We take apart contaminated concrete buildings where people may stay only minutes. Scanning and surface removal are still done from scaffolds, so we need a remote-controlled tracked robot with a suction-pad climber that it brings to a wall, sets on and takes back.

1. Two machines a year, at a works cost of at most 140,000 euros each.
2. The climber carries a 15 kg tool. Our tools fit four M8 on a 100 mm square, a 31.5 mm centring bore and two 6 mm dowels 100 mm apart.
3. It moves up, down and sideways on vertical concrete with ridges of up to 5 mm, at 0.8 m a minute or more, up to 15 m of line from the carrier.
4. It holds 1.5 times its full load at a friction of 0.5, and takes our safety rope.
5. The site gives 8 bar air, and 230 V for charging. If site air fails, the climber holds for ten minutes. If its own line fails, it holds for three, while the rope is taken up.
6. The carrier drives at 0.25 m/s and climbs 15 % ramps. It works two hours on a charge, with up to 20 minutes of driving.
7. Ready to travel, it passes an opening 1,050 mm wide and 1,400 mm high. With tool it weighs under 500 kg.
8. One stop button halts all motion, but must neither drop the climber nor blind the operator.
9. Batteries and fuses can be reached with the climber aboard. Battery ventilation follows EN 62485.
10. Dust must stay out of the electrics, and surfaces must wipe clean.

The maker is a general machine builder with sawing, turning, milling, sheet-metal work, welding and 3D printing, and suppliers of castings, forgings, gears, mouldings, rubber goods, coatings and electronics.

---

The wall decides this machine, so I start there. A 160 mm pad with a 134 mm seal bore pulls 0.0141 m² × 60 kPa = 846 N. At a friction of 0.5 that holds 423 N of weight.

Could the whole vehicle climb? With tool it comes to about 456 kg, or 4.47 kN. At 1.5 times load it would need 16 pads holding and as many again to step. So the heavy things stay on the floor, and a light climber leaves the carrier on a line. I first allow 300 kg for the carrier and 85 for the climber. The sizes below may bring the total to about 441 kg with 98 in the climber, so I calculate with the heavier figures.

**Walking on six pads**

A wheeled climber under one suction skirt would be quicker, but its skirt must slide over 5 mm ridges and stay tight. I choose two sets of pads that hold in turn: four at each end of a frame, and six on a carriage in the middle. Three pads of 190 mm bore would pull as much as the six, but one leak would then cost a third of the grip.

The load is 113 kg of climber and tool, 8 kg of hanging line and 60 N of reel spring, 1,250 N in all. Six pads hold 6 × 423 = 2,540 N, twice that. The weight hangs about 240 mm off the wall, which makes 300 N m. On a hexagon of 165 mm radius the worst pad sees 300 / (3 × 0.165) = 606 N of its 846.

Each pad has a foam seal that gives 8 mm before a rubber facing lands and takes the shear. Its steel stem rocks in a rubber spring. Each pad also has its own ejector and check valve, so one leak does not empty its neighbours.

The carriage steps 320 mm. At the ends of that travel the middle pads pass the end pads by 2 mm, so this layout allows no more. Moving the frame asks about 1 kN; a 16 x 5 ball screw with a 200 W servo gives 1.5 kN at 50 mm/s. A ball screw runs back under load, so the servo has a brake. An air cylinder would be cheaper but would not stop at any chosen place.

For sideways travel the frame turns about the middle foot on a crossed roller ring. Worst is the frame lying level and 145 mm off centre: 70 kg gives 100 N m and the tool, 0.8 m out, 118. A 150 W servo through 2,100:1 gives 250. Turning is barred in the last 15 mm of each step, where the pads would meet.

Each foot lifts on two locking air cylinders with 50 mm of stroke and stands at 40, so the next foot has 10 more to find the wall. The cylinders only push and pull along their stroke. Two 25 mm columns a foot take the weight: 625 N × 192 mm on each is at most 120 N m, or about 80 MPa, and on the middle foot the turn's torque can double that, against 305 at yield.

**Bringing it upright**

The climber travels lying flat, with its pads 1,050 mm above the floor, and a cradle tips it through 0 to 95 degrees. Lying flat is the heaviest case: the climber gives 302 N m, the tool about 140 and the cradle about 45. I carry 550 to allow for lines and a longer tool. A 6 kN screw actuator has a 152 mm lever there and gives 910 N m; at the upright end the lever falls to 124 mm and still gives 740. An air cylinder for 6 kN at 6 bar would need a 113 mm bore and would sag if air failed. The screw locks itself.

Upright, the pads stand 234 mm ahead of the tracks. The loaded climber then tips forward with about 175 N m about the front axle. The carrier holds back with 850, even if it weighs only 300 kg and its centre lies 100 mm ahead of the middle.

Nobody can guide the climber home by hand. Four 23 mm cones on its back enter 25 mm sockets through funnels that catch them from 18 mm aside. The cradle floats 15 mm each way on its pivot pins between two springs, so sideways it can take up no more than that; the climber's own step and turn take up height and roll. Spring-driven bolts lock the cones, so lost air leaves the climber latched. Switches confirm every cone and bolt.

**Floor drive and hull**

Each track has a gear motor of 150 N m on a pitch radius of 105 mm: 2.86 kN for both. A 15 % ramp asks 660 N and rolling about 360. Turning on the spot at a friction of 0.7 asks about 1 kN a side, which is the harder case, against 1.43. At 25 rpm the speed is 0.275 m/s. At the drive's peak a track pulls its idler with 5.7 kN; 64 mm out, that bends the 25 mm axle with 240 MPa, so this axle is of 42CrMo4, which yields at 650, while the road wheels' axles are C45.

At two machines a year, a cast hull or moulded covers would put a whole pattern or tool on a few pieces. The hull is therefore laser-cut and folded steel, 8 mm sides on a 4 mm tub, with sawn tube across, all welded. The climber is aluminium, from sawn tube and bar and laser-cut plate; only rail seats, foot beams, bearing blocks and similar fits are milled. The turntable and pinion are hobbed from 42CrMo4. The bell mouth that protects the line at the climber bends in two directions at 120 mm radius, so it is printed in PA12.

The cost aim also settles the batteries. Two 12 V, 75 Ah lead-acid units cost less than lithium, and their 48 kg lies low in the hull, where weight helps. Twenty minutes at 76 A and a hundred at 12 A use 45 Ah.

**Air, cables and the stop**

A spring reel pays out 20 m of hose and cable. Its 6 mm² supply cores lose about 1 V at 8.3 A. Two energy chains carry lines to the moving carriage, one with cables and one with air. An 8 litre, 300 bar bottle backs up site air through check valves, and a 2 litre flask on the climber takes over if the line parts.

The stop opens two contactors in series. Brakes and rod locks close and latch bolts shoot. The ejectors' bistable valves stay as they were, and boards and sensors live on an unswitched rail.

**Assembly and service**

The hull is welded and painted first, then gets wheels, tracks, batteries and switchgear, then deck, pedestal and cradle. The climber is built apart: frame doweled square, rails and screw, carriage, then each foot as a unit. It is docked before the last lines are coupled.

The batteries come out forward through a front hatch, with their studs facing it. Fuses are reached through a side window above the track with the cradle down, or through a deck lid with it up. A welded bulkhead keeps battery gas from the switchgear.

**Check against the brief**

- Cost: not costed, so 140,000 euros isn't shown; parts and hours must be priced before release. Stock sections, laser-cut plate, bought drives, lead-acid batteries and one board design for both controllers serve it.
- Tool: interface met, with four M8 on a 100 mm square, a 31.5 mm bore and two 6 mm dowel holes 100 mm apart; 15 kg is carried in every sum above, but not a tool's push on the wall, which the buyer must state.
- Wall speed: about 0.9 m a minute, with 8 s allowed per step for lifts and vacuum; to be tested.
- Reach: met, with 19 m on the drum.
- Ridges: the seal gives 8 mm against 5; tightness to be tested.
- Sideways travel: missed so far, since beyond about 55 degrees from upright the line runs over its bell mouth's lip. The controller turns the frame only with its lower end toward the carrier, or the angle would grow further. Even so the line leaves a level frame at up to 90 degrees, so the mouth must flare that far; its room beside the frame is to be worked out.
- Grip: with the frame upright, sliding is met at 2.0 against 1.5, but the top pads see 1.5 × 525 = 788 N of 846, too close on estimated weights. With it level at the end of a step, about 230 N m of torque takes over half the pads' friction and leaves about 1.2, and a pad right at the top would need 1.5 × 606 = 909 N of its 846, so 1.5 is missed there. With one upper pad lost its neighbour is just past its limit, so that case is to be tested. The ejectors must hold 80 kPa instead of 60: 1.2 × 80/60 = 1.6, and 1,128 N a pad, which also covers the lost one but may take more air. A leaking pad may not reach 80 kPa at all, so this stays open until it is measured. The rope goes on the upper foot beam. A level frame would pull a plain M10 eye bolt sideways there, so a swivelling lifting point takes it, good for 400 kg in any direction against 121 of climber, tool and line; the jerk of a slack rope must still be worked out.
- Site air lost: about 15 minutes on a wall that seals, but only 5 if eight pads leak, which misses ten; a second bottle, of 12 litres, must stand behind the first and clear of the docked tool: 5 × 20/8 = 12.5 minutes. From 15 m the way back takes 17 minutes, so when site air is doubtful the controller keeps the climber within the way back that bottle pressure and the ejectors' running time allow.
- Line lost: 540 litres at 143 l/min is 3.8 minutes, enough on a tight wall if resting ejectors restart without current; with eight pads leaking it is 1.4, missed. The flask must grow to 5 litres: 1.4 × 5/2 = 3.5 minutes. Its room between the cradle's ties must still be checked, and so must the air that 80 kPa takes.
- Drive speed and ramp: met, at 0.275 m/s and 2.86 kN against about 1.0.
- Charge: 45 of 75 Ah, but lead-acid gives less than that at 76 A, so two hours are to be tested.
- Opening: met, at 948 mm wide over track and reel, and 1,050 high.
- Mass: about 456 kg with tool, or 478 with 18 for the second bottle and 4 for the larger flask; only 22 under the limit on estimates, so not shown yet. Every part's mass must be added up before release, then the machine weighed.
- Stop: the circuit halts all twelve drives and keeps the readings, but holding isn't shown: it also cuts the ejectors' coils, so one at rest must restart by air alone when its pad leaks. A tool on the climber's air would run on until its port gets a valve that the stop shuts.
- Access: met, though the air unit sits on the battery hatch, so its lines come off first. Ventilation: met, with 13 cm² at each vent against 10.
- Dust and cleaning: gaskets, glands and painted or anodised surfaces are provided; to be tested. The battery vents' gauze, IP43, lets fine dust in, so they need filters that leave 10 cm² free.

The model that follows doesn't have the wider bell mouth, the ejectors that hold 80 kPa and restart by air alone, the second bottle, the larger flask, the tool's air valve or the vent filters yet, and all of them hold up its release. Next:

1. Measure vacuum and air use on rough concrete, then settle ejectors and air stores.
2. Redo the grip sums with the heavier climber.
3. Draw the bell mouth, and try it and the rope's lifting point with the frame level.

design.py (build123d, millimetres) builds the pieces and their assembly, and ends with product, the parts list, where each made piece names the folder of its shop programs. Part 1 of 5:

FILE: design.py
"""Tracked carrier with a tilting cradle, and the vacuum wall climber that it delivers."""

import math
from collections import defaultdict

from build123d import *


X, Y, Z = Vector(1, 0, 0), Vector(0, 1, 0), Vector(0, 0, 1)
ORIGIN = [(0, 0, 0)]
SIDES = (-1, 1)  # left, right; the front is -x
PITCH = {3: 0.5, 4: 0.7, 5: 0.8, 6: 1, 8: 1.25, 9.73: 0.907, 10: 1.5, 12: 1.75, 16: 1.5, 16.66: 1.337, 20: 2.5, 20.96: 1.814, 28: 1.5}
CLEAR = {3: 3.4, 4: 4.5, 5: 5.5, 6: 6.6, 8: 9, 10: 11, 12: 13.5, 16: 16.2, 20: 20.5}
COUNTERBORE = {5: (9.5, 5), 8: (15, 8.5)}  # for ISO 4762: diameter, depth
DOWEL, DOWEL_L, DOWEL_HOLE_L = 6, 16, 11  # ISO 2338; the depth of a blind hole
CAP_HEAD = {3: (5.5, 2.5), 4: (7, 3), 5: (8.5, 4), 6: (10, 5), 8: (13, 6), 10: (16, 8), 12: (18, 10)}  # ISO 4762: head, key
NUT = {5: (8, 4.7), 6: (10, 5.2), 8: (13, 6.8), 10: (16, 8.4), 12: (18, 10.8), 20: (30, 18)}  # ISO 4032: flats, height
CLINCH_HOLE = 5.4  # for a self-clinching nut M4
P_CLIP_REACH, P_CLIP_WALL, P_CLIP_LEGS = {7: 12, 10: 13}, 2.3, 1.8  # by diameter, from the line to the screw; band and liner; both legs
CIRCLIP = {10: (9.6, 1.1), 25: (23.9, 1.3), 30: (28.6, 1.6), 65: (62, 2.6)}  # DIN 471: the groove's diameter and width
G18, G38, G12 = 9.73, 16.66, 20.96  # ISO 228 G1/8, G3/8 and G1/2
GASKET_T, GASKET_GAP = 3, 2  # closed-cell foam, free and squeezed


def grid(xs, ys, z=0):
    return [(x, y, z) for x in xs for y in ys]


def polar(radius, angle, z=0):
    return (radius * math.cos(math.radians(angle)), radius * math.sin(math.radians(angle)), z)


def bolt_circle(diameter, count, z=0, start=0):
    return [polar(diameter / 2, start + 360 * k / count, z) for k in range(count)]


def shift(points, x=0, y=0, z=0):
    return [(a + x, b + y, c + z) for a, b, c in points]


def both(*sizes):
    return sorted(s * size for size in sizes for s in SIDES)


def widen(span, by):
    return (span[0] - by, span[1] + by)


# Tracks: rubber, 160 x 60 x 37
GAUGE, WHEELBASE, TRACK_W = 740, 780, 160
LINK_PITCH, LINKS, SPROCKET_TEETH = 60, 37, 11
TRACK_R, CARCASS, TREAD = 99, 12, 12
AXLE_Z = TRACK_R + CARCASS + TREAD
TYRE_D, WHEEL_D, WHEEL_W = 184, 164, 36
ROAD_X, ROAD_Z = both(145), CARCASS + TREAD + TYRE_D / 2
HUB_L, HUB_D, HUB_SEAT, HUB_SEAT_L, HUB_BORE_DEPTH = 140, 72, 65, 19, 21
HUB_CLIP = HUB_L / 2 - WHEEL_W + HUB_SEAT_L
AXLES = {"Stub axle": (40, 38), "Idler axle": (66, 72)}  # the collar's diameter, the thread's length
WHEEL_BEARING = (25, 33.6, 52, 15)  # 6205: bore, inner ring, outside, width
IDLER_T, SPROCKET_T = 20, 10
SPROCKET_BOLTS = bolt_circle(84, 6, start=30)
DRIVE_SHAFT, DRIVE_HUB_L, DRIVE_HUB_FLANGE, DRIVE_FLANGE_T = 35, 60, 35, 12
DRIVE_KEY, DRIVE_KEYWAY = (10, 8, 50), (10.02, DRIVE_SHAFT / 2 + 3.3)  # DIN 6885
GEARMOTOR_BOLTS = bolt_circle(100, 6, start=30)
GEARMOTOR_LEAD = (150, 40, -86)

# Chassis
HULL_FRONT, HULL_REAR, HULL_Y, HULL_BOTTOM, HULL_TOP = -320, 480, 272, 55, 380
SIDE_T, TUB_T, DECK_T = 8, 4, 8
SIDE_Y, FLOOR_Z, DECK_Z = HULL_Y + SIDE_T, HULL_BOTTOM + TUB_T, HULL_TOP + DECK_T
TRACK_OUT = GAUGE / 2 - SIDE_Y
AXLE_CLIP = TRACK_OUT + HUB_L / 2 - HUB_BORE_DEPTH + WHEEL_BEARING[3]
CROSS_TUBE, CROSS_WALL, BUMPER_X, BEARER_X = 50, 4, -455, -130
DECK_RAIL_W, DECK_RAIL_T = 40, 12
DECK_RAIL_Y = HULL_Y - DECK_RAIL_W / 2
DECK_SCREWS_X = (-295, -60, 330, 450)
TENSION_T, TENSION_NOSE, DOUBLER_T = 20, 32, 15
TENSION_Y = HULL_Y - DOUBLER_T - TENSION_T / 2
PANEL_X, PANEL_Z, ISOLATOR_AT = (-312, -84), (254, 374), (-215, 306)  # knob and screws stand 25 over the track's lugs
PANEL_SCREWS = grid((PANEL_X[0] + 8, PANEL_X[1] - 8), (PANEL_Z[0] + 24, PANEL_Z[1] - 8))
ISOLATOR_SCREWS = grid(both(42), [0])
BATTERY, BATTERY_WELL, BATTERY_X, BATTERY_Y, STRAP_X = (260, 168, 210), 24, -145, 86, -195
BATTERY_FRAME_T, BATTERY_PAD_T, RUBBER_SQUEEZE = 8, 3, 0.6
BATTERY_BAY = (BATTERY[0] / 2 + 4, BATTERY_Y + BATTERY[1] / 2 + 4)  # half sizes
STRAP_H = BATTERY[2] + BATTERY_PAD_T - RUBBER_SQUEEZE - BATTERY_FRAME_T
STRAP_Y = BATTERY_Y + BATTERY[1] / 2 + 22
HATCH_T, HATCH_Y, HATCH_SILL = 8, 215, 85  # the batteries come out forward, over the cross tube
HATCH_EDGE, HATCH_Z, HATCH_SCREWS = HATCH_Y + 35, (HATCH_SILL - 15, HULL_TOP - GASKET_GAP), grid(both(HATCH_Y + 20), (82, 160, 220))
ACCESS_X, ACCESS_Z, ACCESS_RIM = (24, 296), (270, 346), 16  # the way to the fuses with the cradle down, in the right side
ACCESS_Y = (-52, 172)  # the deck's opening over the switchgear
ACCESS_SCREWS_X = range(ACCESS_X[0] - 8, ACCESS_X[1] + 9, 96)
ACCESS_SCREWS = grid(ACCESS_SCREWS_X, widen(ACCESS_Z, 8))
DECK_LID_T, DECK_LID_SCREWS = 3, grid(ACCESS_SCREWS_X, widen(ACCESS_Y, 8)) + grid(widen(ACCESS_X, 8), [sum(ACCESS_Y) / 2])
BULKHEAD_X, BULKHEAD_T = 4, 3  # it keeps the batteries' gas from the switchgear
BULKHEAD_GLANDS = {"plus": (-205, 250, 0), "minus": (205, 250, 0), "fused": (-244, 300, 0), "main": (-244, 190, 0)}
VENT, VENT_BORE, VENT_WINDOW, VENT_SCREWS = (72, 19), 56, (44, 11), grid(both(29), both(29))  # 13 cm2 free; EN 62485 asks 10
HATCH_VENT_AT, DECK_VENT_AT = (-150, 130), (-220, -120)
DRAINS, BREATHER_AT = grid((-290, 310), both(235)), (35, -150)
DECK_SLOT = ((BEARER_X - 28, BEARER_X + 42), both(26.5))  # for the actuator's lugs
SHELF_X, SHELF_Y, SHELF_Z, SHELF_T, SHELF_FOOT = (14, 314), (-108, 190), 225, 5, 34
SHELF_SCREWS = grid(widen(SHELF_X, -30), widen(SHELF_Y, SHELF_FOOT - 10))
SWITCHGEAR = {  # half the pitch of its two screws, its angle, then its places on the shelf
    "Track driver": (108, -90, (186, -36)),
    "Fuse block": (108, 90, (136, 138)),
    "Battery fuses": (48, 0, (42, 30)),
    "Contactor": (38, -90, (116, 60), (209, 60)),
    "Safety relay": (58, 0, (284, 108)),
}
BOTTLE_D, BOTTLE_H, BOTTLE_Y, BOTTLE_Z = 171, 470, -155, 180
BOTTLE_X = HULL_REAR + BOTTLE_D / 2
BAND_Z, BAND_SCREW, BAND_T, BAND_DRAW = (240, 350), 100, 1.5, 3
SERVICE_Z, SERVICE_SCREWS = 280, grid((-125, 105), (-48, 82))
RECEIVER_AT, RECEIVER_SCREWS, RECEIVER_LEAD = (372, 395), grid(both(40), [-50]), (0, -50, 0)
CABLE_ARM_T, CABLE_ARM_Z, CABLE_CLIPS_X = 8, 345, {7: 620, 10: 645}
CABLE_ARM_SCREWS = grid((443, 465), [CABLE_ARM_Z])
CHARGER_AT, CHARGER_SCREWS = (190, -135), grid(both(108), [0])
INLET_AT, INLET_SCREWS, EARTH_AT, EARTH_STUD_L = (-58, 336), grid([0], both(25)), (15, 300), 22
OUTLET_AT, OUTLET_SCREWS = (135, -265), grid(both(17), [0])
DECK_GLANDS = [(x, y, 0) for y in both(18) for x in (375, 425)]

# Stop station and umbilical reel, behind the hull and clear of the cradle's sweep
STATION, STATION_AT, STATION_SCREWS, STATION_BUTTONS_X = (106, 68, 53), (735, 0, 548), grid(both(40), both(24)), both(24)
STOP_BRACKET_SCREWS = [(HULL_REAR, STATION_AT[1] + y, z) for y in both(25) for z in (312, 352)]
REEL_AT, REEL_ARM_T, REEL_ARM_SCREWS, REEL_SCREWS = (635, 440), 8, grid((400, 455), (285, 350)), grid(both(65), both(65))
UMBILICAL_D, REEL_TURNS, REEL_LAYERS = 30, 6, 3  # 19.2 m; the flanges stand a fourth layer higher, 27.9 m, for uneven winding
REEL_D, REEL_CORE, REEL_AXLE, REEL_HOUSING = 500, 250, 40, (110, 128)
REEL_COIL, REEL_SPAN = REEL_CORE + 2 * REEL_LAYERS * UMBILICAL_D, (15, 15 + REEL_TURNS * (UMBILICAL_D + 1))
REEL_MOUTH = Rot(0, 0, 45) * Pos(245, -185, sum(REEL_SPAN) / 2)  # halfway between the docked climber and one straight overhead
REEL_GLANDS_Y, REEL_GLANDS_Z = (235, 200), 340
HORN_R, HORN_BORE, HORN_WALL = 4 * UMBILICAL_D, UMBILICAL_D + 4, 5  # the bell mouths at both ends of the umbilical
REEL_FLARE, HORN_FLARE = 50, 60  # degrees to every side
HORN_AT, HORN_ANGLE, HORN_H, HORN_TOE, HORN_FOOT_T, HORN_SCREWS = (345, -338), -30, 82, 80, 10, grid([36], both(39))
LIMITER_D, LIMITER_HEAD = 10, (14, 1.5)  # metal sleeves, which take the screws' preload off the horn
HORN_PLACE = Pos(*HORN_AT) * Rot(0, 0, HORN_ANGLE)  # it points down the frame and away from the wall
LINE_CLAMP, LINE_CLAMP_SCREWS = (59, 30, 42), grid(both(20), [0])  # DIN 3015, group 4
LINE_CLAMP_PLACE = Pos(-LINE_CLAMP[1] / 2, 0, HORN_H - LINE_CLAMP[2] / 2) * Rot(0, 0, 90)
JUNCTION, JUNCTION_AT, JUNCTION_SCREWS = (60, 48, 90), (198, -228), grid(both(38), [0])

# Pedestal and tilt
PEDESTAL_Z, PEDESTAL_T, POST_X, POST_D, POST_WALL = 515, 10, (-212, 230), 40, 10
POST_L = PEDESTAL_Z - PEDESTAL_T - DECK_Z
TILT, TILT_RANGE = 65, (0, 95)
PIVOT_X, PIVOT_Z, PIVOT_D, PIVOT_BUSH_D, PIVOT_LUG_T = -272, 575, 30, 34, 12
FLOAT = 15  # each way along the pivot, to find the climber's cones; its step and turn take up height and roll
FLOAT_SPRING = {"wire": 3.5, "outer": 39, "active_coils": 5, "free_length": 66, "fitted_length": 47}
THRUST_WASHER = (32, 54, 1.5)
ACTUATOR_X, ACTUATOR_Z, ACTUATOR_SHUT, ACTUATOR_STROKE = -108, 460, 470, 300
CLEVIS_Y, CLEVIS_T, CLEVIS_PIN, CLEVIS_BORE, EYE_BALL = 14.5, 8, 10, 10.2, 19
TILT_DRIVER_AT, TILT_DRIVER_SCREWS = (-45, -130), grid([0], both(53))

# Cradle and climber: x is U (up the frame), y is V, z is W (toward the wall); zero is the middle of the lips' plane
PIVOT_U, PIVOT_W, ROD_EYE_U = -314, -475, 306
ARM_U, ARM_V, ARM_W, ARM = (-350, 375), 225, -410, (40, 60, 4)
ARM_BACK, ARM_IN, ARM_OUT = ARM_W - ARM[1] / 2, ARM_V - ARM[0] / 2, ARM_V + ARM[0] / 2
FORK_IN, FORK_OUT = ARM_IN - THRUST_WASHER[2] - FLOAT_SPRING["fitted_length"], ARM_OUT + FLOAT  # the faces between a pair of pivot lugs
CRADLE_TIES_U, REST_U, BUFFER_H = (-195, 355), 270, 20
REST_L = PIVOT_Z - PEDESTAL_Z + ARM_BACK - PIVOT_W - BUFFER_H
DOCK_U, DOCK_W, CONE_D, LATCH_DEPTH, SOCKET_TOP = both(290), -320, 23, 35, 55
SOCKET_H, SOCKET_BOLTS_U, SOCKET_BORE = 110, (0, 32), CONE_D + 2
FUNNEL_D, FUNNEL_ANGLE, CONE_TIP, CONE_L = 44, 60, 8, 66  # a cone is caught from 18 aside
LATCH_D, LATCH_L, LATCH_STROKE, LATCH_HOLES = 12, 31, 10, grid(both(13), both(13))
LATCH_SCREWS = LATCH_HOLES[::3]
LATCH_BORE, LATCH_RELIEF = LATCH_D + 0.1, (4.6, 2)
CONE_NECK, CONE_GROOVE, CONE_THREAD_L = 14, [z - LATCH_DEPTH for z in both(LATCH_D / 2 + 0.7)], 24
SEAT_SWITCH, SEAT_SWITCH_DEPTH, SEAT_SWITCH_GAP = (12, 1, 40), 47, 1.5  # M12 x 1; it faces the head of a seated cone
VALVE_BOX_U, VALVE_BOX_BOLTS_U, VALVE_BOX_T = -95, both(45), 52

# Climber frame
BEAM_L, BEAM_V, BEAM_W, BEAM = 850, 270, -238, (40, 80, 4)
BEAM_FRONT, BEAM_BACK, BEAM_OUT = BEAM_W + BEAM[1] / 2, BEAM_W - BEAM[1] / 2, BEAM_V + BEAM[0] / 2
SEAT_SWITCH_IN = BEAM_V - ARM_OUT - CONE_D / 2 - SEAT_SWITCH_GAP
SLEEVE_WALL = {8: 2.5, 10: 4.5}  # by bolt
SLEEVE_D = {size: CLEAR[size] + 2 * wall for size, wall in SLEEVE_WALL.items()}
BAR, BAR_V, RAIL_SEAT, RAIL_SHOULDER = 40, 230, -248, 3
BAR_BACK = RAIL_SEAT - BAR
BAR_BOLT_W, BAR_BOLTS_U, CORNER_BOLTS_U, CORNER_NUT = -263, both(180), (360, 405), (382, -215)
FOOT_U, FOOT_BEAM, YOKE_W = 440, (80, 25), -158
FOOT_BEAM_MID = YOKE_W - FOOT_BEAM[1] / 2
FOOT_BEAM_BOLTS_U, EYE_V = both(22), -70
CORNER_T, BRACE_T = 8, {"Upper brace": 12, "Lower brace": 8}
UPPER_BRACE_BOLTS = grid((105, 160, 210, 385), [-BAR_V]) + grid((335, 385), [BAR_V])
LOWER_BRACE_BOLTS = grid((-335, -385), both(BAR_V))
BAR_DOWELS_U = (132, 360)  # the braces hold the two rails parallel
UPPER_BRACE_DOWELS, LOWER_BRACE_DOWELS = grid(BAR_DOWELS_U, [-BAR_V]) + grid(BAR_DOWELS_U[1:], [BAR_V]), grid([-BAR_DOWELS_U[1]], both(BAR_V))
HOIST_EYE = (452, 20, 0)  # the safety rope goes on the upper foot beam's lifting point
TOOL_U, TOOL_V, TOOL_PLATE_T, TOOL_PILOT = 560, 45, 15, 31.5  # its face lies 15 beyond the upper pads, beside the rope
TOOL_ARM, TOOL_ARM_OFFSET = (100, 20), 25  # from the tool's axis toward the wall
TOOL_ARM_BOLTS, TOOL_ARM_DOWELS = grid(both(22), both(28)), grid([0], both(40))
TOOL_PLATE_BOLTS_V, TOOL_PLATE_DOWELS_V = both(24), both(40)
SENSOR_SCREWS, SENSOR_THREADS, SENSOR_T, SENSOR_SIGHT = grid(both(36), [-3]), grid(both(20), [-3]), 50, 36
TOP_SENSOR_AT, MID_SENSOR_AT, BOX_PLATE_T, TARGET_T = (440, -137), (75, -178), 4, 4

# Step: size 20 rails and a 16 x 5 ball screw
STEP, STEP_SHOWN = 320, 16
RAIL_L, RAIL_W, RAIL_V, RAIL_HOLES_U, GUIDE_H, GUIDE_THREAD_L = 570, 20, 226, range(-270, 271, 60), 30, 6
RAIL_EDGE = BAR_V - RAIL_V - RAIL_W / 2
GUIDES, GUIDE_SCREWS = grid(both(85), both(RAIL_V)), grid(both(18), both(16))
CARRIAGE = (260, 496, 12)
CARRIAGE_BACK = RAIL_SEAT + GUIDE_H
CARRIAGE_FRONT = CARRIAGE_BACK + CARRIAGE[2]
STOP_D = 18
STOP_U = (CARRIAGE[0] + STEP + STOP_D) / 2
SCREW_V, SCREW_W, SCREW_U, SCREW_L, SCREW_LEAD = -165, -253, 130, 420, 5
SCREW_HEIGHT, BLOCK_BOLTS_V, BLOCK_DOWELS_V = SCREW_W - BAR_BACK, both(22), both(10)
FIXED_BEARING, FLOATING_BEARING = (12, 17.1, 28, 8), (10, 15.1, 26, 8)  # 7001 B, 6000
FIXED_SPAN, FLOATING_SPAN, MOTOR_PLATE_SPAN = (-22, 16), (-SCREW_L - 14, -SCREW_L + 2), (65, 77)  # along the screw, from its shoulder
FIXED_BOLTS = grid(widen(FIXED_SPAN, -8), BLOCK_BOLTS_V)
COVER_SCREWS, SERVO_SCREWS, NUT_SCREWS = grid(both(21), [0]), bolt_circle(52, 4, start=45), bolt_circle(38, 4, start=45)
MOTOR_PILOT, STOP_RECESS, BEARING_COVER_T = 40, (11, 9), 5
NUT_U, NUT_BORE, NUT_HOUSING_L, NUT_HOUSING_BOLTS = -95, 28, 40, grid((8, 32), both(20))

# Turn: crossed roller ring 80 x 165 x 22 and a spur stage
RING_D, RING_BORE, RING_B, RING_SEAT = 165, 80, 22, 2
RING_OUTER_BOLTS, RING_INNER_BOLTS = bolt_circle(148, 10), bolt_circle(97, 10)
RING_W, RING_SEAT_D, CARRIAGE_BORE = CARRIAGE_FRONT - RING_SEAT, RING_D + 0.1, 134
MODULE, TURNTABLE_TEETH, PINION_TEETH, GEAR_W, BACKLASH = 2.5, 100, 20, 16, 0.15
TURNTABLE_H, TURNTABLE_HUB, TURNTABLE_RIM, TURNTABLE_WEB = YOKE_W - RING_W - RING_B, 112, 204, 8
PINION_V, PINION_L, PINION_BORE = MODULE * (TURNTABLE_TEETH + PINION_TEETH) / 2, 40, 18
PINION_KEY, PINION_KEYWAY = (6, 6, 32), (6.02, PINION_BORE / 2 + 2.8)  # DIN 6885
TURN_MOTOR_SCREWS, GUARD_SCREWS = grid(both(32), both(32)), grid(both(53), [8])
CARRIAGE_SLOT = ((88, 116), (-125, -55))  # the lines pass to the back
ROTOR_SCREWS, TORQUE_ARM_SCREW = bolt_circle(58, 3, start=90), (0, -95, 0)

# Feet
PAD_D, PAD_H, DISC_T, SEAL_D, SEAL_BORE, SEAL_SEAT, PORT_R = 160, 26, 16, 154, 134, 10, 40
FACING_T = 2  # it lands on the wall when the seal has given 8 of its 20
CARRIER_T, PAD_RECESS, PAD_HOLLOW = 10, (14, 10), (44, 126, 6)  # the elbow stands in the hollow, 7.5 clear of the carrier
STEM_H, STEM_D, STEM_HOLE, STEM_NUT_L, STEM_TAP_L, PAD_SPRING = 20, 14, 15, 14, 14, (30, 12)
STEM_WASHER, SEALING_RING = (8.4, 24, 2), (8.2, 12, 1)  # ISO 7093, DIN 7603
CARRIER_FRONT = -PAD_H - STEM_H
CARRIER_BACK = CARRIER_FRONT - CARRIER_T
END_PADS = [polar(472, angle) for angle in (-30, -10, 10, 30)]
END_PORTS = (0, -30, 30, 0)  # the way that each pad's port lies from its middle
MIDDLE_PADS = bolt_circle(330, 6, start=-90)
MIDDLE_PORTS = (180, -30, 30, 90, 150, 210)
HUB_BORE, HUB_HOLE, HUB_COVER_SCREWS = 50, 12.5, grid(both(63), both(26))
LIFT, LIFT_BODY, LIFT_SHUT = 50, (120, 54, 88), CARRIER_BACK - YOKE_W
LIFT_STAND = 40  # a foot stands at this stroke, so that the next has 10 more to find the wall
LIFT_SCREWS, LIFT_RODS_X = grid(both(50), both(15)), both(36)
LIFT_LINES, LIFT_PORTS_Z, VALVE_PORTS_Z = ("out", "in", "lock release"), (14, 43, 72), (10, 25, 40)
COLUMNS, COLUMN_D, COLUMN_L, COLUMN_SPIGOT, COLUMN_THREAD_L = grid([0], both(74)), 25, 128, (20, 5), 28
COLUMN_COLLAR_T, COLUMN_PLAY, COLUMN_WASHER = 6, 0.06, (13, 35, 5)
COLUMN_BUSH, COLUMN_BUSHES_Z, COLUMN_GUIDE = (COLUMN_D, 28, 25), (26, 69), (60, 35, 94)
COLUMN_GUIDE_SCREWS, END_COLUMNS = grid(both(23), both(11)), grid([FOOT_U], both(268))
END_LIFT_V, MIDDLE_LIFT_U = both(158), both(85)
END_LIFT_SCREWS = [(FOOT_U + y, v + x, 0) for v in END_LIFT_V for x, y, _ in LIFT_SCREWS]
MIDDLE_LIFT_SCREWS = [(u + y, x, 0) for u in MIDDLE_LIFT_U for x, y, _ in LIFT_SCREWS]
END_TERMINAL_U, MIDDLE_TERMINAL_V, EJECTOR_PITCH = 415, -122, 16
ELBOW_H, ELBOW_REACH, INLET_ELBOW_MOUTH = 12.5, 21, (36, 0, 21)

# The climber's own air, behind the carriage and between the cradle's arms
FLASK_D, FLASK_L, FLASK_NECK_U, FLASK_V, FLASK_HEIGHT, FLASK_OUTLET = 102, 380, -95, 122, 57, (34, 0, 22)
FLASK_PLATE_T, FLASK_PLATE_BOLTS, FLASK_BRACKETS_U, FLASK_SCREWS = 6, grid((-105, 105), [BAR_V]), (-20, 160), grid([0], both(62))
CHECK_VALVE_H, CHECK_FITTING_H = 32, 28

# Energy chains
CHAIN_W, CHAIN_H, CHAIN_R, CHAIN_PITCH, TRAY_T, BRACKET_T = 48, 26, 65, 40, 2, 5
CHAIN_BACK_LINKS, CHAIN_FRONT_LINKS, DUCT_LINKS, CHAIN_CHEEK = 5, 4, 8, 22
CHAIN_BEND = {-1: (-235, -264), 1: (-285, 335)}  # U and V of each bend's middle
CHAIN_AXIS_W = BEAM_FRONT + TRAY_T + CHAIN_H / 2 + CHAIN_R
BRACKET_TOP = CHAIN_AXIS_W + CHAIN_R - CHAIN_H / 2
CHAIN_FIXED_U = [(CHAIN_BACK_LINKS + k) * CHAIN_PITCH for k in (-0.5, 0.5, DUCT_LINKS - 0.5)]  # screws, from the bend
CHAIN_MOVING_U = (CHAIN_FRONT_LINKS - 0.5) * CHAIN_PITCH
DUCT_CLAMPS_U, DUCT_CLAMP_SCREWS = (-12, 275), grid(both(10), [BEAM_FRONT - 18])
TRAY_SCREWS_U = [CHAIN_BEND[-1][0] + u for u in CHAIN_FIXED_U] + [-345]

# Control boxes: length between the gland walls, width, height
CARRIER_BOX, CARRIER_BOX_AT = (180, 140, 106), (240, -114)
CLIMBER_BOX, CLIMBER_BOX_AT, CLIMBER_BOARD_Y = (140, 236, 52), (74, -315), 40
DISTRIBUTOR_U, DISTRIBUTOR = -CLIMBER_BOX_AT[0], (130, 60, 25)  # on the same holes of the other beam
BOX_T, STANDOFF_H, GLAND_Z = 2, 14, 21
CARRIER_BOX_SCREWS, CLIMBER_BOX_SCREWS = grid(both(60), both(52)), grid(both(50), (55, 99))
BOARD, BOARD_HOLES = (54, 120, 1.6), grid(both(8), both(55)) + ORIGIN
BOARD_PLUGS = dict(enumerate([(s, y) for s in SIDES for y in both(14.5, 43.5)], 1))  # J1 to J8: edge and place; a gland stands before each
POWER_PLUGS, SUPPLY_PLUGS = (1, 2, 8), (1, 8)  # those with the drives' rail; those with a fifth pin for the control rail
VALVE_PLUGS = (3, 5, 7)  # those with a fifth pin for the valves' coils, fused from the drives' rail
CARRIER_GLANDS, CLIMBER_GLANDS, PEDESTAL_CABLE_HOLE = (1, 2, 4, 5, 6, 7, 8), range(1, 9), (55, -70, 0)
BOX_END_T, LID_OVERHANG, LID_SKIRT, LID_VENTS = 6, 2.5, 12, (((-22, -16), (-96, -21)), ((22, 28), (-20, 55)))


# ---------------------------------------------------------------- features


def aim(at, z=Z, x=None):
    """The place at a point whose z axis lies along z."""
    z = Vector(z).normalized()
    x = Vector(x) if x is not None else X if abs(z.X) < 0.9 else Y
    return Location(Plane(origin=at, x_dir=x - z * x.dot(z), z_dir=z))


def outline(*corners):
    """A sketch through corners (x, y) or (x, y, radius)."""
    points = [c[:2] for c in corners]
    clockwise = sum(a[0] * b[1] - a[1] * b[0] for a, b in zip(points, points[1:] + points[:1])) < 0
    with BuildSketch() as shape:
        Polygon(*(points[::-1] if clockwise else points), align=None)
        for x, y, radius in (c for c in corners if len(c) == 3):
            fillet(shape.vertices().sort_by_distance((x, y, 0))[0], radius)
    return shape.sketch


def window(xs, ys, radius=0):
    """A rectangular sketch between two x and two y."""
    corners = [(xs[0], ys[0]), (xs[1], ys[0]), (xs[1], ys[1]), (xs[0], ys[1])]
    return outline(*[(*c, radius) if radius else c for c in corners])


def profile(*corners):
    """The half section (radius, z) of a turned piece."""
    return Plane.XZ * outline(*corners)


def folded(thickness, radius, *points):
    """The section of bent sheet, which lies to the left of the points; a point's third number is that bend's own inner radius."""
    spots = [Vector(p[:2]) for p in points]
    lefts = [Z.cross(b - a).normalized() for a, b in zip(spots, spots[1:])]
    near, far = [], []
    for point, spot, before, after in zip(points, spots, lefts[:1] + lefts, lefts + lefts[-1:]):
        other = spot + (before + after) * (thickness / (1 + before.dot(after)))
        inner, turn = point[2] if len(point) == 3 else radius, before.cross(after).Z
        radii = [(), ()] if abs(turn) < 1e-6 else [(inner + thickness,), (inner,)][:: 1 if turn > 0 else -1]
        near.append((spot.X, spot.Y, *radii[0]))
        far.append((other.X, other.Y, *radii[1]))
    return outline(*near, *far[::-1])


def box_section(width, height, wall):
    """Rectangular tube that runs along x."""
    with BuildSketch() as shape:
        RectangleRounded(width, height, wall + 1)
        RectangleRounded(width - 2 * wall, height - 2 * wall, 1, mode=Mode.SUBTRACT)
    return Plane.YZ * shape.sketch


def gear_outline(teeth):
    """Involute teeth of 20 degrees, the first on +x."""
    pitch = MODULE * teeth / 2
    base, tip, root = pitch * math.cos(math.radians(20)), pitch + MODULE, pitch - 1.25 * MODULE
    roll = lambda r: math.tan(math.acos(base / r)) - math.acos(base / r)
    half = lambda r: math.degrees((math.pi * MODULE / 2 - BACKLASH) / (2 * pitch) + roll(pitch) - roll(max(r, base)))
    foot, edges = max(base, root), []
    for k in range(teeth):
        at = lambda r, side, tooth=k: polar(r, 360 * tooth / teeth + side * half(r))
        for side in SIDES:
            edges.append(Edge.make_three_point_arc(at(foot, side), at(pitch, side), at(tip, side)))
            if foot > root:
                edges.append(Edge.make_line(at(root, side), at(foot, side)))
        edges += [Edge.make_line(at(tip, -1), at(tip, 1)), Edge.make_line(at(root, 1), at(root, -1, k + 1))]
    return Face(Wire.combine(edges)[0])


def block(xs, ys, zs, radius=0, mode=Mode.ADD):
    extrude(Plane.XY.offset(zs[0]) * window(xs, ys, radius), zs[1] - zs[0], mode=mode)


def boss(diameter, points, way, length, mode=Mode.ADD):
    with Locations(*[aim(point, way) for point in points]):
        Cylinder(diameter / 2, length, align=(Align.CENTER, Align.CENTER, Align.MIN), mode=mode)


def hexagon(flats, zs, mode=Mode.ADD):
    corners = [corner[:2] for corner in bolt_circle(flats / math.cos(math.pi / 6), 6)]
    extrude(Plane.XY.offset(zs[0]) * outline(*corners), zs[1] - zs[0], mode=mode)


def drill(diameter, points, way=Z, depth=100):
    boss(diameter, points, way, depth, Mode.SUBTRACT)


def counterbore(size, points, way):
    drill(CLEAR[size], points, way)
    drill(COUNTERBORE[size][0], points, way, COUNTERBORE[size][1])


def circlip_groove(shaft, z):
    groove, width = CIRCLIP[shaft]
    revolve(Plane.XZ * window((groove / 2, shaft / 2), (z, z + width)), Axis.Z, mode=Mode.SUBTRACT)


def bell_mouth(flare):
    """A horn along x with a round lip, over which the umbilical bends in any direction."""
    centre, middle = Vector(0, HORN_BORE / 2 + HORN_R), HORN_R - HORN_WALL / 2
    with BuildSketch() as wall:
        SlotArc(Edge.make_circle(middle, Plane(centre), -90, flare - 90), HORN_WALL)
        add(window((-HORN_WALL, 0), (0, HORN_R)), mode=Mode.SUBTRACT)
    with BuildPart() as horn:
        revolve(wall.sketch, Axis.X)
    return horn.part


def pocket(xs, ys, zs=(0, 100), radius=0):
    block(xs, ys, zs, radius, Mode.SUBTRACT)


# ---------------------------------------------------------------- chassis


def tension_slot():
    pocket((-WHEELBASE / 2 - 17, -WHEELBASE / 2 + 35), [AXLE_Z + z for z in both(CLEAR[20] / 2)], radius=10)  # the idler backs off 25


def make_nose_doubler():
    """It carries the idler's moment from the slot to the cross tube and the tub"""
    with BuildPart() as doubler:
        block((BUMPER_X + CROSS_TUBE / 2, HULL_FRONT), [AXLE_Z + z for z in both(27)], (0, DOUBLER_T), 3)
        tension_slot()
    return doubler.part


def chassis_side():
    front, nose = HULL_FRONT - 8, BUMPER_X - 32
    with BuildPart() as side:
        extrude(
            outline(
                (nose, 88, 8), (front - 35, 88, 20), (front, 47, 10), (HULL_REAR + 8, 47, 10), (HULL_REAR + 8, HULL_TOP, 5),
                (front, HULL_TOP), (front, 158, 25), (nose, 158, 8)
            ),
            SIDE_T
        )
        tension_slot()
        drill(CLEAR[20], grid(ROAD_X, [ROAD_Z]))
        drill(80.4, [(WHEELBASE / 2, AXLE_Z, 0)])
        drill(CLEAR[8], [(WHEELBASE / 2 + y, AXLE_Z + x, 0) for x, y, _ in GEARMOTOR_BOLTS])
    return side.part


def make_left_side():
    with BuildPart() as side:
        add(chassis_side())
        pocket((PANEL_X[0] + 26, ISOLATOR_AT[0] + 48), [ISOLATOR_AT[1] + z for z in both(34)], radius=10)
        drill(CLEAR[6], shift(RECEIVER_SCREWS, *RECEIVER_AT))
        drill(14, shift([RECEIVER_LEAD], *RECEIVER_AT))
        drill(8, CABLE_ARM_SCREWS)
        drill(5, PANEL_SCREWS + shift(INLET_SCREWS, *INLET_AT) + [(*EARTH_AT, 0)])
    return side.part


def make_right_side():
    with BuildPart() as side:
        add(chassis_side())
        pocket(ACCESS_X, ACCESS_Z, radius=15)
        drill(5, ACCESS_SCREWS)
        drill(8, REEL_ARM_SCREWS)
    return side.part


def make_side_cover():
    with BuildPart() as cover:
        block(widen(ACCESS_X, ACCESS_RIM), widen(ACCESS_Z, ACCESS_RIM), (0, BOX_T), 8)
        drill(CLEAR[5], ACCESS_SCREWS)
    return cover.part


def make_cover_gasket():
    with BuildPart() as gasket:
        block(widen(ACCESS_X, ACCESS_RIM), widen(ACCESS_Z, ACCESS_RIM), (0, GASKET_T), 8)
        pocket(ACCESS_X, ACCESS_Z, radius=15)
        drill(CLEAR[5], ACCESS_SCREWS)
    return gasket.part


def make_tub():
    section = folded(TUB_T, 6, (HULL_FRONT, HULL_TOP), (HULL_FRONT, HULL_BOTTOM), (HULL_REAR, HULL_BOTTOM), (HULL_REAR, HULL_TOP))
    with BuildPart() as tub:
        extrude(Plane.XZ * section, HULL_Y, both=True)
        extrude(Plane.YZ.offset(HULL_FRONT) * window(both(HATCH_Y), (HATCH_SILL, 2 * HULL_TOP), 10), TUB_T, mode=Mode.SUBTRACT)
        drill(5, shift(SHELF_SCREWS, z=HULL_BOTTOM))
        drill(10, shift(DRAINS, z=HULL_BOTTOM))
        drill(5, [(HULL_FRONT, y, z) for y, z, _ in HATCH_SCREWS], X)
        drill(5, [(HULL_REAR, BOTTLE_Y + y, z) for y in both(BAND_SCREW) for z in BAND_Z], -X)
        drill(6, STOP_BRACKET_SCREWS, -X)
        drill(16, grid([HULL_REAR], REEL_GLANDS_Y, REEL_GLANDS_Z), -X)
    return tub.part


def make_bulkhead():
    rail, under = HULL_Y - DECK_RAIL_W, HULL_TOP - DECK_RAIL_T
    half = [(HULL_Y, FLOOR_Z), (HULL_Y, under), (rail, under), (rail, HULL_TOP)]
    with BuildPart() as bulkhead:
        extrude(outline(*half, *[(-y, z) for y, z in half[::-1]]), BULKHEAD_T)
        drill(CLEAR[16], BULKHEAD_GLANDS.values())
    return bulkhead.part


def make_switchgear_shelf():
    """It holds the switchgear just under the deck's lid and level with the side cover"""
    (near, far), (near_toe, far_toe) = widen(SHELF_Y, -SHELF_T), widen(SHELF_Y, SHELF_FOOT)
    under = SHELF_Z - SHELF_T
    section = folded(SHELF_T, 7, (near_toe, FLOOR_Z), (near, FLOOR_Z), (near, under), (far, under), (far, FLOOR_Z), (far_toe, FLOOR_Z))
    with BuildPart() as shelf:
        extrude(Plane.YZ.offset(SHELF_X[0]) * section, SHELF_X[1] - SHELF_X[0])
        extrude(Plane.XZ * window(widen(SHELF_X, -30), (FLOOR_Z + 32, SHELF_Z - 32), 15), HULL_Y, both=True, mode=Mode.SUBTRACT)
        drill(CLEAR[5], shift(SHELF_SCREWS, z=FLOOR_Z))
        for half, angle, *places in SWITCHGEAR.values():
            drill(5, [p for at in places for p in shift(bolt_circle(2 * half, 2, under, angle + 90), *at)])
    return shelf.part


def vent_holes(at):
    drill(VENT_BORE, [(*at, 0)])
    drill(5, shift(VENT_SCREWS, *at))


def make_battery_hatch():
    with BuildPart() as hatch:
        block(both(HATCH_EDGE), HATCH_Z, (0, HATCH_T), 6)
        drill(CLEAR[5], HATCH_SCREWS)
        drill(6, shift(SERVICE_SCREWS, y=SERVICE_Z))
        vent_holes(HATCH_VENT_AT)
    return hatch.part


def make_hatch_gasket():
    with BuildPart() as gasket:
        block(both(HATCH_EDGE), (HATCH_Z[0], HULL_TOP), (0, GASKET_T), 6)
        pocket(both(HATCH_Y), (HATCH_SILL, 2 * HULL_TOP), radius=10)
        drill(CLEAR[5], HATCH_SCREWS)
    return gasket.part


def make_hatch_strip():
    """It seals the hatch's top edge to the deck"""
    with BuildPart() as strip:
        block(both(HATCH_EDGE - 6), (GASKET_T, HATCH_T + GASKET_GAP), (0, GASKET_T))
    return strip.part


def make_cross_tube():
    with BuildPart() as tube:
        extrude(box_section(CROSS_TUBE, CROSS_TUBE, CROSS_WALL), HULL_Y, both=True)
        drill(CLEAR[10], grid(both(TENSION_Y), [-CROSS_TUBE / 2]), Y)
    return tube.part


def make_deck_rail():
    with BuildPart() as rail:
        block((HULL_FRONT + TUB_T, HULL_REAR - TUB_T), both(DECK_RAIL_W / 2), (0, DECK_RAIL_T))
        drill(8, grid(DECK_SCREWS_X, [0]))
        drill(12, grid(POST_X, [0]))
    return rail.part


def make_actuator_lug():
    x, foot = BEARER_X - ACTUATOR_X, HULL_TOP - DECK_RAIL_T - ACTUATOR_Z
    with BuildPart() as lug:
        extrude(outline((x - 20, foot), (x + 20, foot), (20, 15, 14), (-12, 15, 14)), CLEVIS_T)
        drill(CLEVIS_BORE, ORIGIN)
    return lug.part


def make_bottle_shelf():
    reach, half = BOTTLE_D + 4, BOTTLE_D / 2 + 10
    with BuildPart() as shelf:
        extrude(Plane.YZ * folded(TUB_T, 6, (half, -90), (half, 0), (-half, 0), (-half, -90)), reach)
        drill(30, [(BOTTLE_D / 2, 0, 0)], -Z)  # drain
    return shelf.part


def make_bottle_band():
    """Its feet stand clear of the wall, at z = 0, so that their screws draw it tight."""
    r, t, half = BOTTLE_D / 2, BAND_T, 15
    with BuildPart() as band:
        with BuildSketch(Plane.YZ):
            with Locations((0, r)):
                Circle(r + t)
                Circle(r, mode=Mode.SUBTRACT)
                Rectangle(4 * r, 2 * r, align=(Align.CENTER, Align.MAX), mode=Mode.SUBTRACT)
            add(folded(t, 2, (-BAND_SCREW - 10, BAND_DRAW), (-r, BAND_DRAW), (-r, r)))
            add(folded(t, 2, (r, r), (r, BAND_DRAW), (BAND_SCREW + 10, BAND_DRAW)))
        extrude(amount=half, both=True)
        drill(CLEAR[5], grid([0], both(BAND_SCREW), BAND_DRAW), Z, t)
    return band.part


def make_battery_frame():
    length, width = BATTERY_BAY
    with BuildPart() as frame:
        block([BATTERY_X + x for x in both(length + 8)], both(width + 8), (0, BATTERY_FRAME_T), 10)
        block((STRAP_X - 20, STRAP_X + 20), both(STRAP_Y + 12), (0, BATTERY_FRAME_T), 5)
        pocket([BATTERY_X + x for x in both(length)], both(width), radius=5)
        drill(6, grid([STRAP_X], both(STRAP_Y)))
    return frame.part


def make_battery_liner():
    """Its rubber takes up the tolerance of the batteries' cases."""
    length, width = BATTERY[0] / 2 - 2, BATTERY[1] / 2 - 2
    with BuildPart() as liner:
        block([BATTERY_X + x for x in both(BATTERY_BAY[0])], both(BATTERY_BAY[1]), (0, BATTERY_FRAME_T), 5)
        for y in both(BATTERY_Y):
            pocket([BATTERY_X + x for x in both(length)], (y - width, y + width), radius=6)
    return liner.part


def make_battery_strap():
    half, end = BATTERY_Y + BATTERY[1] / 2 + 3, STRAP_Y + 12
    with BuildPart() as strap:
        extrude(Plane.YZ * folded(2, 2, (-end, 0), (-half, 0), (-half, STRAP_H), (half, STRAP_H), (half, 0), (end, 0)), 20, both=True)
        drill(CLEAR[6], grid([0], both(STRAP_Y)))
    return strap.part


def make_battery_pad():
    with BuildPart() as pad:
        block(both(15), both(6), (0, BATTERY_PAD_T), 3)
    return pad.part


def make_deck():
    with BuildPart() as deck:
        block((HULL_FRONT - HATCH_T - GASKET_GAP, HULL_REAR - 1), both(SIDE_Y), (0, DECK_T), 10)
        pocket(*DECK_SLOT, radius=5)
        drill(CLEAR[8], grid(DECK_SCREWS_X, both(DECK_RAIL_Y)))
        drill(CLEAR[12], grid(POST_X, both(DECK_RAIL_Y)))
        drill(5, shift(CHARGER_SCREWS, *CHARGER_AT) + shift(OUTLET_SCREWS, *OUTLET_AT))
        drill(16, DECK_GLANDS + [(*BREATHER_AT, 0)])
        pocket(ACCESS_X, ACCESS_Y, radius=15)
        drill(5, DECK_LID_SCREWS)
        vent_holes(DECK_VENT_AT)
    return deck.part


def make_deck_lid():
    with BuildPart() as lid:
        block(widen(ACCESS_X, ACCESS_RIM), widen(ACCESS_Y, ACCESS_RIM), (0, DECK_LID_T), 8)
        drill(CLEAR[5], DECK_LID_SCREWS)
    return lid.part


def make_deck_gasket():
    with BuildPart() as gasket:
        block(widen(ACCESS_X, ACCESS_RIM), widen(ACCESS_Y, ACCESS_RIM), (0, GASKET_T), 8)
        pocket(ACCESS_X, ACCESS_Y, radius=15)
        drill(CLEAR[5], DECK_LID_SCREWS)
    return gasket.part


def make_deck_seal():
    """It closes the deck's slot, and is stretched over the actuator's lugs"""
    with BuildPart() as seal:
        block(*[widen(span, 12) for span in DECK_SLOT], (0, GASKET_T), 8)
        for y in (CLEVIS_Y, -CLEVIS_Y - CLEVIS_T):
            pocket((BEARER_X - 13.6, BEARER_X + 24), widen((y, y + CLEVIS_T), -RUBBER_SQUEEZE))
    return seal.part


def make_service_panel():
    with BuildPart() as panel:
        block(PANEL_X, PANEL_Z, (0, BOX_T), 5)
        drill(CLEAR[5], PANEL_SCREWS)
        drill(54, [(*ISOLATOR_AT, 0)])
        drill(CLINCH_HOLE, shift(ISOLATOR_SCREWS, *ISOLATOR_AT))
    return panel.part


def make_panel_frame():
    with BuildPart() as frame:
        block(PANEL_X, PANEL_Z, (0, 5), 5)
        pocket((PANEL_X[0] + 16, PANEL_X[1] - 16), (PANEL_Z[0] + 14, PANEL_Z[1] - 14), radius=8)
        drill(CLEAR[5], PANEL_SCREWS)
    return frame.part


def make_cable_arm():
    x, z, _ = CABLE_ARM_SCREWS[0]
    with BuildPart() as arm:
        block((x - 12, x + 225), (z - 16, z + 26), (0, CABLE_ARM_T), 6)
        drill(CLEAR[8], CABLE_ARM_SCREWS)
        drill(5, grid(CABLE_CLIPS_X.values(), [z]))
    return arm.part


def make_stop_bracket():
    x, _, z = STATION_AT
    with BuildPart() as bracket:
        extrude(Plane.XZ * folded(TUB_T, 6, (x + 58, z), (x - 65, z), (HULL_REAR, 372), (HULL_REAR, 298)), 40, both=True)
        drill(CLEAR[4], shift(STATION_SCREWS, x, 0, z), -Z)
        drill(CLEAR[6], shift(STOP_BRACKET_SCREWS, y=-STATION_AT[1]), X)
    return bracket.part


def make_reel_arm():
    x, z = REEL_AT
    with BuildPart() as arm:
        extrude(
            outline((385, 270, 8), (490, 270, 20), (x + 80, z - 80, 12), (x + 80, z + 80, 12), (x - 80, z + 80, 20), (385, 365, 8)),
            REEL_ARM_T
        )
        drill(REEL_HOUSING[0] + 2, [(x, z, 0)])
        drill(CLEAR[8], REEL_ARM_SCREWS + shift(REEL_SCREWS, x, z))
    return arm.part


# ---------------------------------------------------------------- wheels


def wheel_axle(collar, thread):
    r, c, near, far = WHEEL_BEARING[0] / 2, collar / 2, 2 * TRACK_OUT - AXLE_CLIP, AXLE_CLIP
    with BuildPart() as axle:
        revolve(
            profile(
                (0, -thread), (8, -thread), (10, 2 - thread), (10, 0), (c - 0.5, 0), (c, 0.5), (c, 17), (c - 1, 18), (15.5, 18, 3),
                (15.5, near), (r, near, 1), (r, far + 3.5), (r - 1, far + 4.5), (0, far + 4.5)
            ),
            Axis.Z
        )
        circlip_groove(WHEEL_BEARING[0], far)
        drill(8.5, [(-c, 0, 9)], X, c - 8)  # for a tommy bar
    return axle.part


def make_stub_axle():
    return wheel_axle(*AXLES["Stub axle"])


def make_idler_axle():
    return wheel_axle(*AXLES["Idler axle"])


def make_wheel_hub():
    """The road wheels slip on, so that nothing squeezes the bearings' seats."""
    end, seat, bore = HUB_L / 2, HUB_SEAT / 2 - 0.025, WHEEL_BEARING[2] / 2 - 0.005
    floor = end - HUB_BORE_DEPTH
    half = [
        (HUB_D / 2, end - WHEEL_W), (seat, end - WHEEL_W), (seat, end - 1), (seat - 1, end), (bore + 0.7, end), (bore, end - 0.7),
        (bore, floor), (22, floor)
    ]
    with BuildPart() as hub:
        revolve(profile(*half, *[(r, -z) for r, z in half[::-1]]), Axis.Z)
        for z in (HUB_CLIP, -HUB_CLIP - CIRCLIP[HUB_SEAT][1]):
            circlip_groove(HUB_SEAT, z)
    return hub.part


def make_road_wheel():
    r, bore = WHEEL_D / 2, HUB_SEAT / 2
    with BuildPart() as wheel:
        revolve(
            profile(
                (bore + 1, 0), (r - 1, 0), (r, 1), (r, WHEEL_W - 1), (r - 1, WHEEL_W), (70, WHEEL_W), (64, 24), (50, 24),
                (46, HUB_SEAT_L), (bore, HUB_SEAT_L), (bore, 1)
            ),
            Axis.Z
        )
    return wheel.part


def make_tyre():
    with BuildPart() as tyre:
        boss(TYRE_D, ORIGIN, Z, WHEEL_W)
        drill(WHEEL_D + 0.1, ORIGIN)
    return tyre.part


def make_idler_disc():
    with BuildPart() as disc:
        boss(2 * TRACK_R, ORIGIN, Z, IDLER_T)
        drill(HUB_D + 0.3, ORIGIN)
        drill(32, bolt_circle(134, 6))
    return disc.part


def make_tension_block():
    with BuildPart() as slider:
        block((-TENSION_NOSE, 22), both(20), (0, TENSION_T))
        drill(CLEAR[20], ORIGIN)
        drill(10, [(-TENSION_NOSE, 0, TENSION_T / 2)], X, 19)
    return slider.part


def make_sprocket():
    tooth = outline((TRACK_R - 4, -14), (TRACK_R + 12, -6, 3), (TRACK_R + 12, 6, 3), (TRACK_R - 4, 14))
    with BuildPart() as sprocket:
        with BuildSketch():
            Circle(TRACK_R)
            with PolarLocations(0, SPROCKET_TEETH):
                add(tooth)
        extrude(amount=SPROCKET_T)
        drill(60.3, ORIGIN)
        drill(CLEAR[8], SPROCKET_BOLTS)
        drill(32, bolt_circle(140, 6))
    return sprocket.part

def make_sprocket_hub():
    r, face = DRIVE_SHAFT / 2, DRIVE_HUB_FLANGE
    with BuildPart() as hub:
        revolve(
            profile(
                (r + 1, 0), (29, 0), (30, 1), (30, face - DRIVE_FLANGE_T), (50, face - DRIVE_FLANGE_T), (50, face), (30, face),
                (30, DRIVE_HUB_L - 1), (29, DRIVE_HUB_L), (r, DRIVE_HUB_L), (r, 1)
            ),
            Axis.Z
        )
        pocket((0, DRIVE_KEYWAY[1]), both(DRIVE_KEYWAY[0] / 2))
        drill(8, SPROCKET_BOLTS)
    return hub.part


def make_end_washer():
    with BuildPart() as washer:
        boss(50, ORIGIN, Z, 5)
        drill(CLEAR[12], ORIGIN)
    return washer.part


# ---------------------------------------------------------------- pedestal and cradle


def make_post():
    with BuildPart() as post:
        boss(POST_D, ORIGIN, Z, POST_L)
        drill(POST_D - 2 * POST_WALL, ORIGIN, Z, POST_L)
    return post.part


def make_pedestal_plate():
    half = [(335, 255, 10), (250, 284, 30), (-324, 284, 10), (-368, 165, 30)]
    with BuildPart() as plate:
        extrude(outline(*half, *[(x, -y, r) for x, y, r in half[::-1]]), PEDESTAL_T)
        pocket((-225, 250), both(42), radius=15)  # the actuator swings in it
        pocket((-110, 290), (-42, 190), radius=15)  # hand and driver reach the switchgear through it
        drill(CLEAR[12], grid(POST_X, both(DECK_RAIL_Y)))
        drill(26, [PEDESTAL_CABLE_HOLE])
        drill(4, shift(CARRIER_BOX_SCREWS, *CARRIER_BOX_AT))
        drill(5, shift(TILT_DRIVER_SCREWS, *TILT_DRIVER_AT))
    return plate.part


def make_pivot_lug():
    foot = PEDESTAL_Z - PIVOT_Z
    with BuildPart() as lug:
        extrude(outline((-38, foot), (38, foot), (28, 30, 28), (-28, 30, 28)), PIVOT_LUG_T)
        drill(PIVOT_D, ORIGIN)  # bored in line after welding
    return lug.part


def headed_pin(diameter, grip):
    """Its head lies below z = 0."""
    r, end = diameter / 2 - 0.025, grip + 6
    with BuildPart() as pin:
        revolve(profile((0, -5), (r + 3.5, -5), (r + 4, -4.5), (r + 4, 0), (r, 0), (r, end - 1), (r - 1, end), (0, end)), Axis.Z)
        circlip_groove(diameter, grip)
    return pin.part


PIN_END_PLAY = 0.6  # over welded and painted lugs
PIVOT_GRIP, CLEVIS_GRIP = FORK_OUT - FORK_IN + 2 * PIVOT_LUG_T + PIN_END_PLAY, 2 * (CLEVIS_Y + CLEVIS_T) + PIN_END_PLAY


def make_pivot_pin():
    return headed_pin(PIVOT_D, PIVOT_GRIP)


def make_centring_spring():
    return make_ring(FLOAT_SPRING["outer"] - 2 * FLOAT_SPRING["wire"], FLOAT_SPRING["outer"], FLOAT_SPRING["fitted_length"])


def make_actuator_pin():
    return headed_pin(CLEVIS_PIN, CLEVIS_GRIP)


ARM_BOLTS = {
    10: grid([u + bolt for u in DOCK_U for bolt in SOCKET_BOLTS_U], [ARM[0] / 2]),
    8: grid([VALVE_BOX_U + u for u in VALVE_BOX_BOLTS_U], [ARM[0] / 2]),
}


def sleeved_holes(size, points):
    """A bolt's hole through a tube, with room in one wall for the sleeve that bears its force."""
    drill(CLEAR[size], points, -Y)
    drill(SLEEVE_D[size] + 0.2, points, -Y, 10)


def make_arm_sleeve():
    return make_ring(CLEAR[10], SLEEVE_D[10], ARM[0] - ARM[2])


def make_cradle_arm():
    with BuildPart() as arm:
        extrude(Pos(ARM_U[0], 0, 0) * box_section(*ARM), ARM_U[1] - ARM_U[0])
        for size, points in ARM_BOLTS.items():
            sleeved_holes(size, points)
    return arm.part


def make_cradle_tie():
    with BuildPart() as tie:
        extrude(box_section(*ARM), ARM_IN, both=True)
        drill(3.5, [(0, 0, ARM[1] / 2)], -Z, 10)  # vent for welding
    return tie.part


def make_pivot_block():
    top = ARM_BACK - PIVOT_W
    with BuildPart() as bearing:
        extrude(outline((-32, top), (-32, -30, 25), (30, -30, 25), (62, top)), ARM[0])
        drill(PIVOT_BUSH_D, ORIGIN)  # bored in line after welding
    return bearing.part


def make_cradle_lug():
    u, top = CRADLE_TIES_U[1] - ROD_EYE_U, ARM_BACK - PIVOT_W
    with BuildPart() as lug:
        extrude(outline((u + 15, top), (u - 20, top), (u - 20, top + 50), (u - 30, top + 50), (-20, -16, 14), (14, -16, 14)), CLEVIS_T)
        drill(CLEVIS_BORE, ORIGIN)
    return lug.part


def make_cradle_rest():
    with BuildPart() as rest:
        block(both(20), both(15), (0, REST_L))
        drill(8, ORIGIN, Z, 26)
    return rest.part


def make_dock_socket():
    r, floor = SOCKET_BORE / 2, -CONE_L - 4
    throat = (r - FUNNEL_D / 2) / math.tan(math.radians(FUNNEL_ANGLE / 2))
    with BuildPart() as socket:
        block((-25, SOCKET_TOP), both(BEAM_V - ARM_OUT), (-SOCKET_H, 0))
        revolve(profile((0, 0), (FUNNEL_D / 2, 0), (r, throat), (r, floor), (0, floor)), Axis.Z, mode=Mode.SUBTRACT)
        drill(LATCH_BORE, [(SOCKET_TOP, 0, -LATCH_DEPTH)], -X, SOCKET_TOP)
        drill(4, [(SOCKET_TOP, x, y - LATCH_DEPTH) for x, y, _ in LATCH_HOLES], -X, 14)
        drill(10, grid(SOCKET_BOLTS_U, [ARM_OUT - BEAM_V], ARM_W - DOCK_W), Y)
        drill(SEAT_SWITCH[0], [(0, ARM_OUT - BEAM_V, -SEAT_SWITCH_DEPTH)], Y)  # the switch goes in the inner side; grit leaves by the outer
    return socket.part


def make_dock_cone():
    r, seat, top = CONE_D / 2, FUNNEL_D / 2 + 3, BEAM_BACK - DOCK_W
    with BuildPart() as cone:
        revolve(
            profile(
                (0, -CONE_L), (CONE_TIP / 2, -CONE_L), (r, 16 - CONE_L), (r, 0), (seat, 0), (seat, 4), (19, 8), (19, top - 1), (18, top),
                (0, top)
            ),
            Axis.Z
        )
        revolve(Plane.XZ * window((CONE_NECK / 2, r), CONE_GROOVE), Axis.Z, mode=Mode.SUBTRACT)  # takes the latch bolt
        drill(10, [(0, 0, top)], -Z, CONE_THREAD_L)
    return cone.part


def make_latch_bolt():
    r, neck, relief = LATCH_D / 2, LATCH_RELIEF[0] / 2, LATCH_RELIEF[1]
    with BuildPart() as bolt:
        revolve(
            profile(
                (0, -LATCH_L), (r - 0.5, -LATCH_L), (r, 0.5 - LATCH_L), (r, 0), (neck, 0), (neck, relief), (3, relief), (3, 9.2), (2.2, 10),
                (0, 10)
            ),
            Axis.Z
        )
    return bolt.part


# ---------------------------------------------------------------- climber frame


BEAM_BOLTS = grid(
    BAR_BOLTS_U + both(*CORNER_BOLTS_U), [BEAM[0] / 2], BAR_BOLT_W - BEAM_W
) + grid(both(CORNER_NUT[0]), [BEAM[0] / 2], CORNER_NUT[1] - BEAM_W)


def make_beam_sleeve():
    return make_ring(CLEAR[8], SLEEVE_D[8], BEAM[0] - BEAM[2])


def make_side_beam():
    side, front = -BEAM[0] / 2, BEAM[1] / 2
    with BuildPart() as beam:
        extrude(box_section(*BEAM), BEAM_L / 2, both=True)
        sleeved_holes(8, BEAM_BOLTS)
        drill(CLEAR[10], grid(DOCK_U, [0], -front), Z, 10)
        drill(19, grid(DOCK_U, [0], front), -Z, 10)  # lets the cone's screw in
        drill(4, grid(TRAY_SCREWS_U, [BEAM_V + CHAIN_BEND[-1][1]], front), -Z, 10)
        boxes = shift(CLIMBER_BOX_SCREWS, *CLIMBER_BOX_AT) + shift(JUNCTION_SCREWS, *JUNCTION_AT)
        clamps = [p for u in DUCT_CLAMPS_U for p in shift(DUCT_CLAMP_SCREWS, u)]
        drill(4, [(u, side, w - BEAM_W) for u, w, _ in boxes + clamps], Y, 10)
    return beam.part


def make_rail_bar():
    """Its back, the rail's seat and the shoulder that the rail is pushed against are milled."""
    with BuildPart() as bar:
        block(both(BEAM_L / 2), both(BAR / 2), (-BAR, 0))
        block(both(BEAM_L / 2), (-BAR / 2, RAIL_EDGE), (0, RAIL_SHOULDER))
        drill(DOWEL, grid(both(*BAR_DOWELS_U), [0], -BAR), Z, DOWEL_HOLE_L)
        drill(5, grid(RAIL_HOLES_U, [BAR_V - RAIL_V]), -Z, 15)
        drill(6, grid(both(STOP_U), [BAR_V - RAIL_V]), -Z, 17)
        drill(8, grid(BAR_BOLTS_U + both(*CORNER_BOLTS_U), [-BAR / 2], BAR_BOLT_W - RAIL_SEAT), Y, 23)
        drill(8, grid(both(*{u for u, _, _ in UPPER_BRACE_BOLTS}), [0], -BAR), Z, 18)
    return bar.part


def make_foot_beam():
    """Its front is milled flat, so that its two columns stand parallel."""
    width, height = FOOT_BEAM
    with BuildPart() as beam:
        block(both(width / 2), both(BEAM_OUT), (-height, 0))
        drill(CLEAR[8], shift(END_LIFT_SCREWS, -FOOT_U), -Z)
        drill(COLUMN_SPIGOT[0], shift(END_COLUMNS, -FOOT_U), -Z)
        drill(8, shift(TOOL_ARM_BOLTS, y=TOOL_V), -Z)
        drill(DOWEL, shift(TOOL_ARM_DOWELS, 0, TOOL_V, -height), Z, DOWEL_HOLE_L)
        drill(10, [(width / 2, EYE_V, -height / 2)], -X, 24)
        for s in SIDES:
            drill(8, grid(FOOT_BEAM_BOLTS_U, [s * BEAM_OUT], -height / 2), -s * Y, 23)
    return beam.part
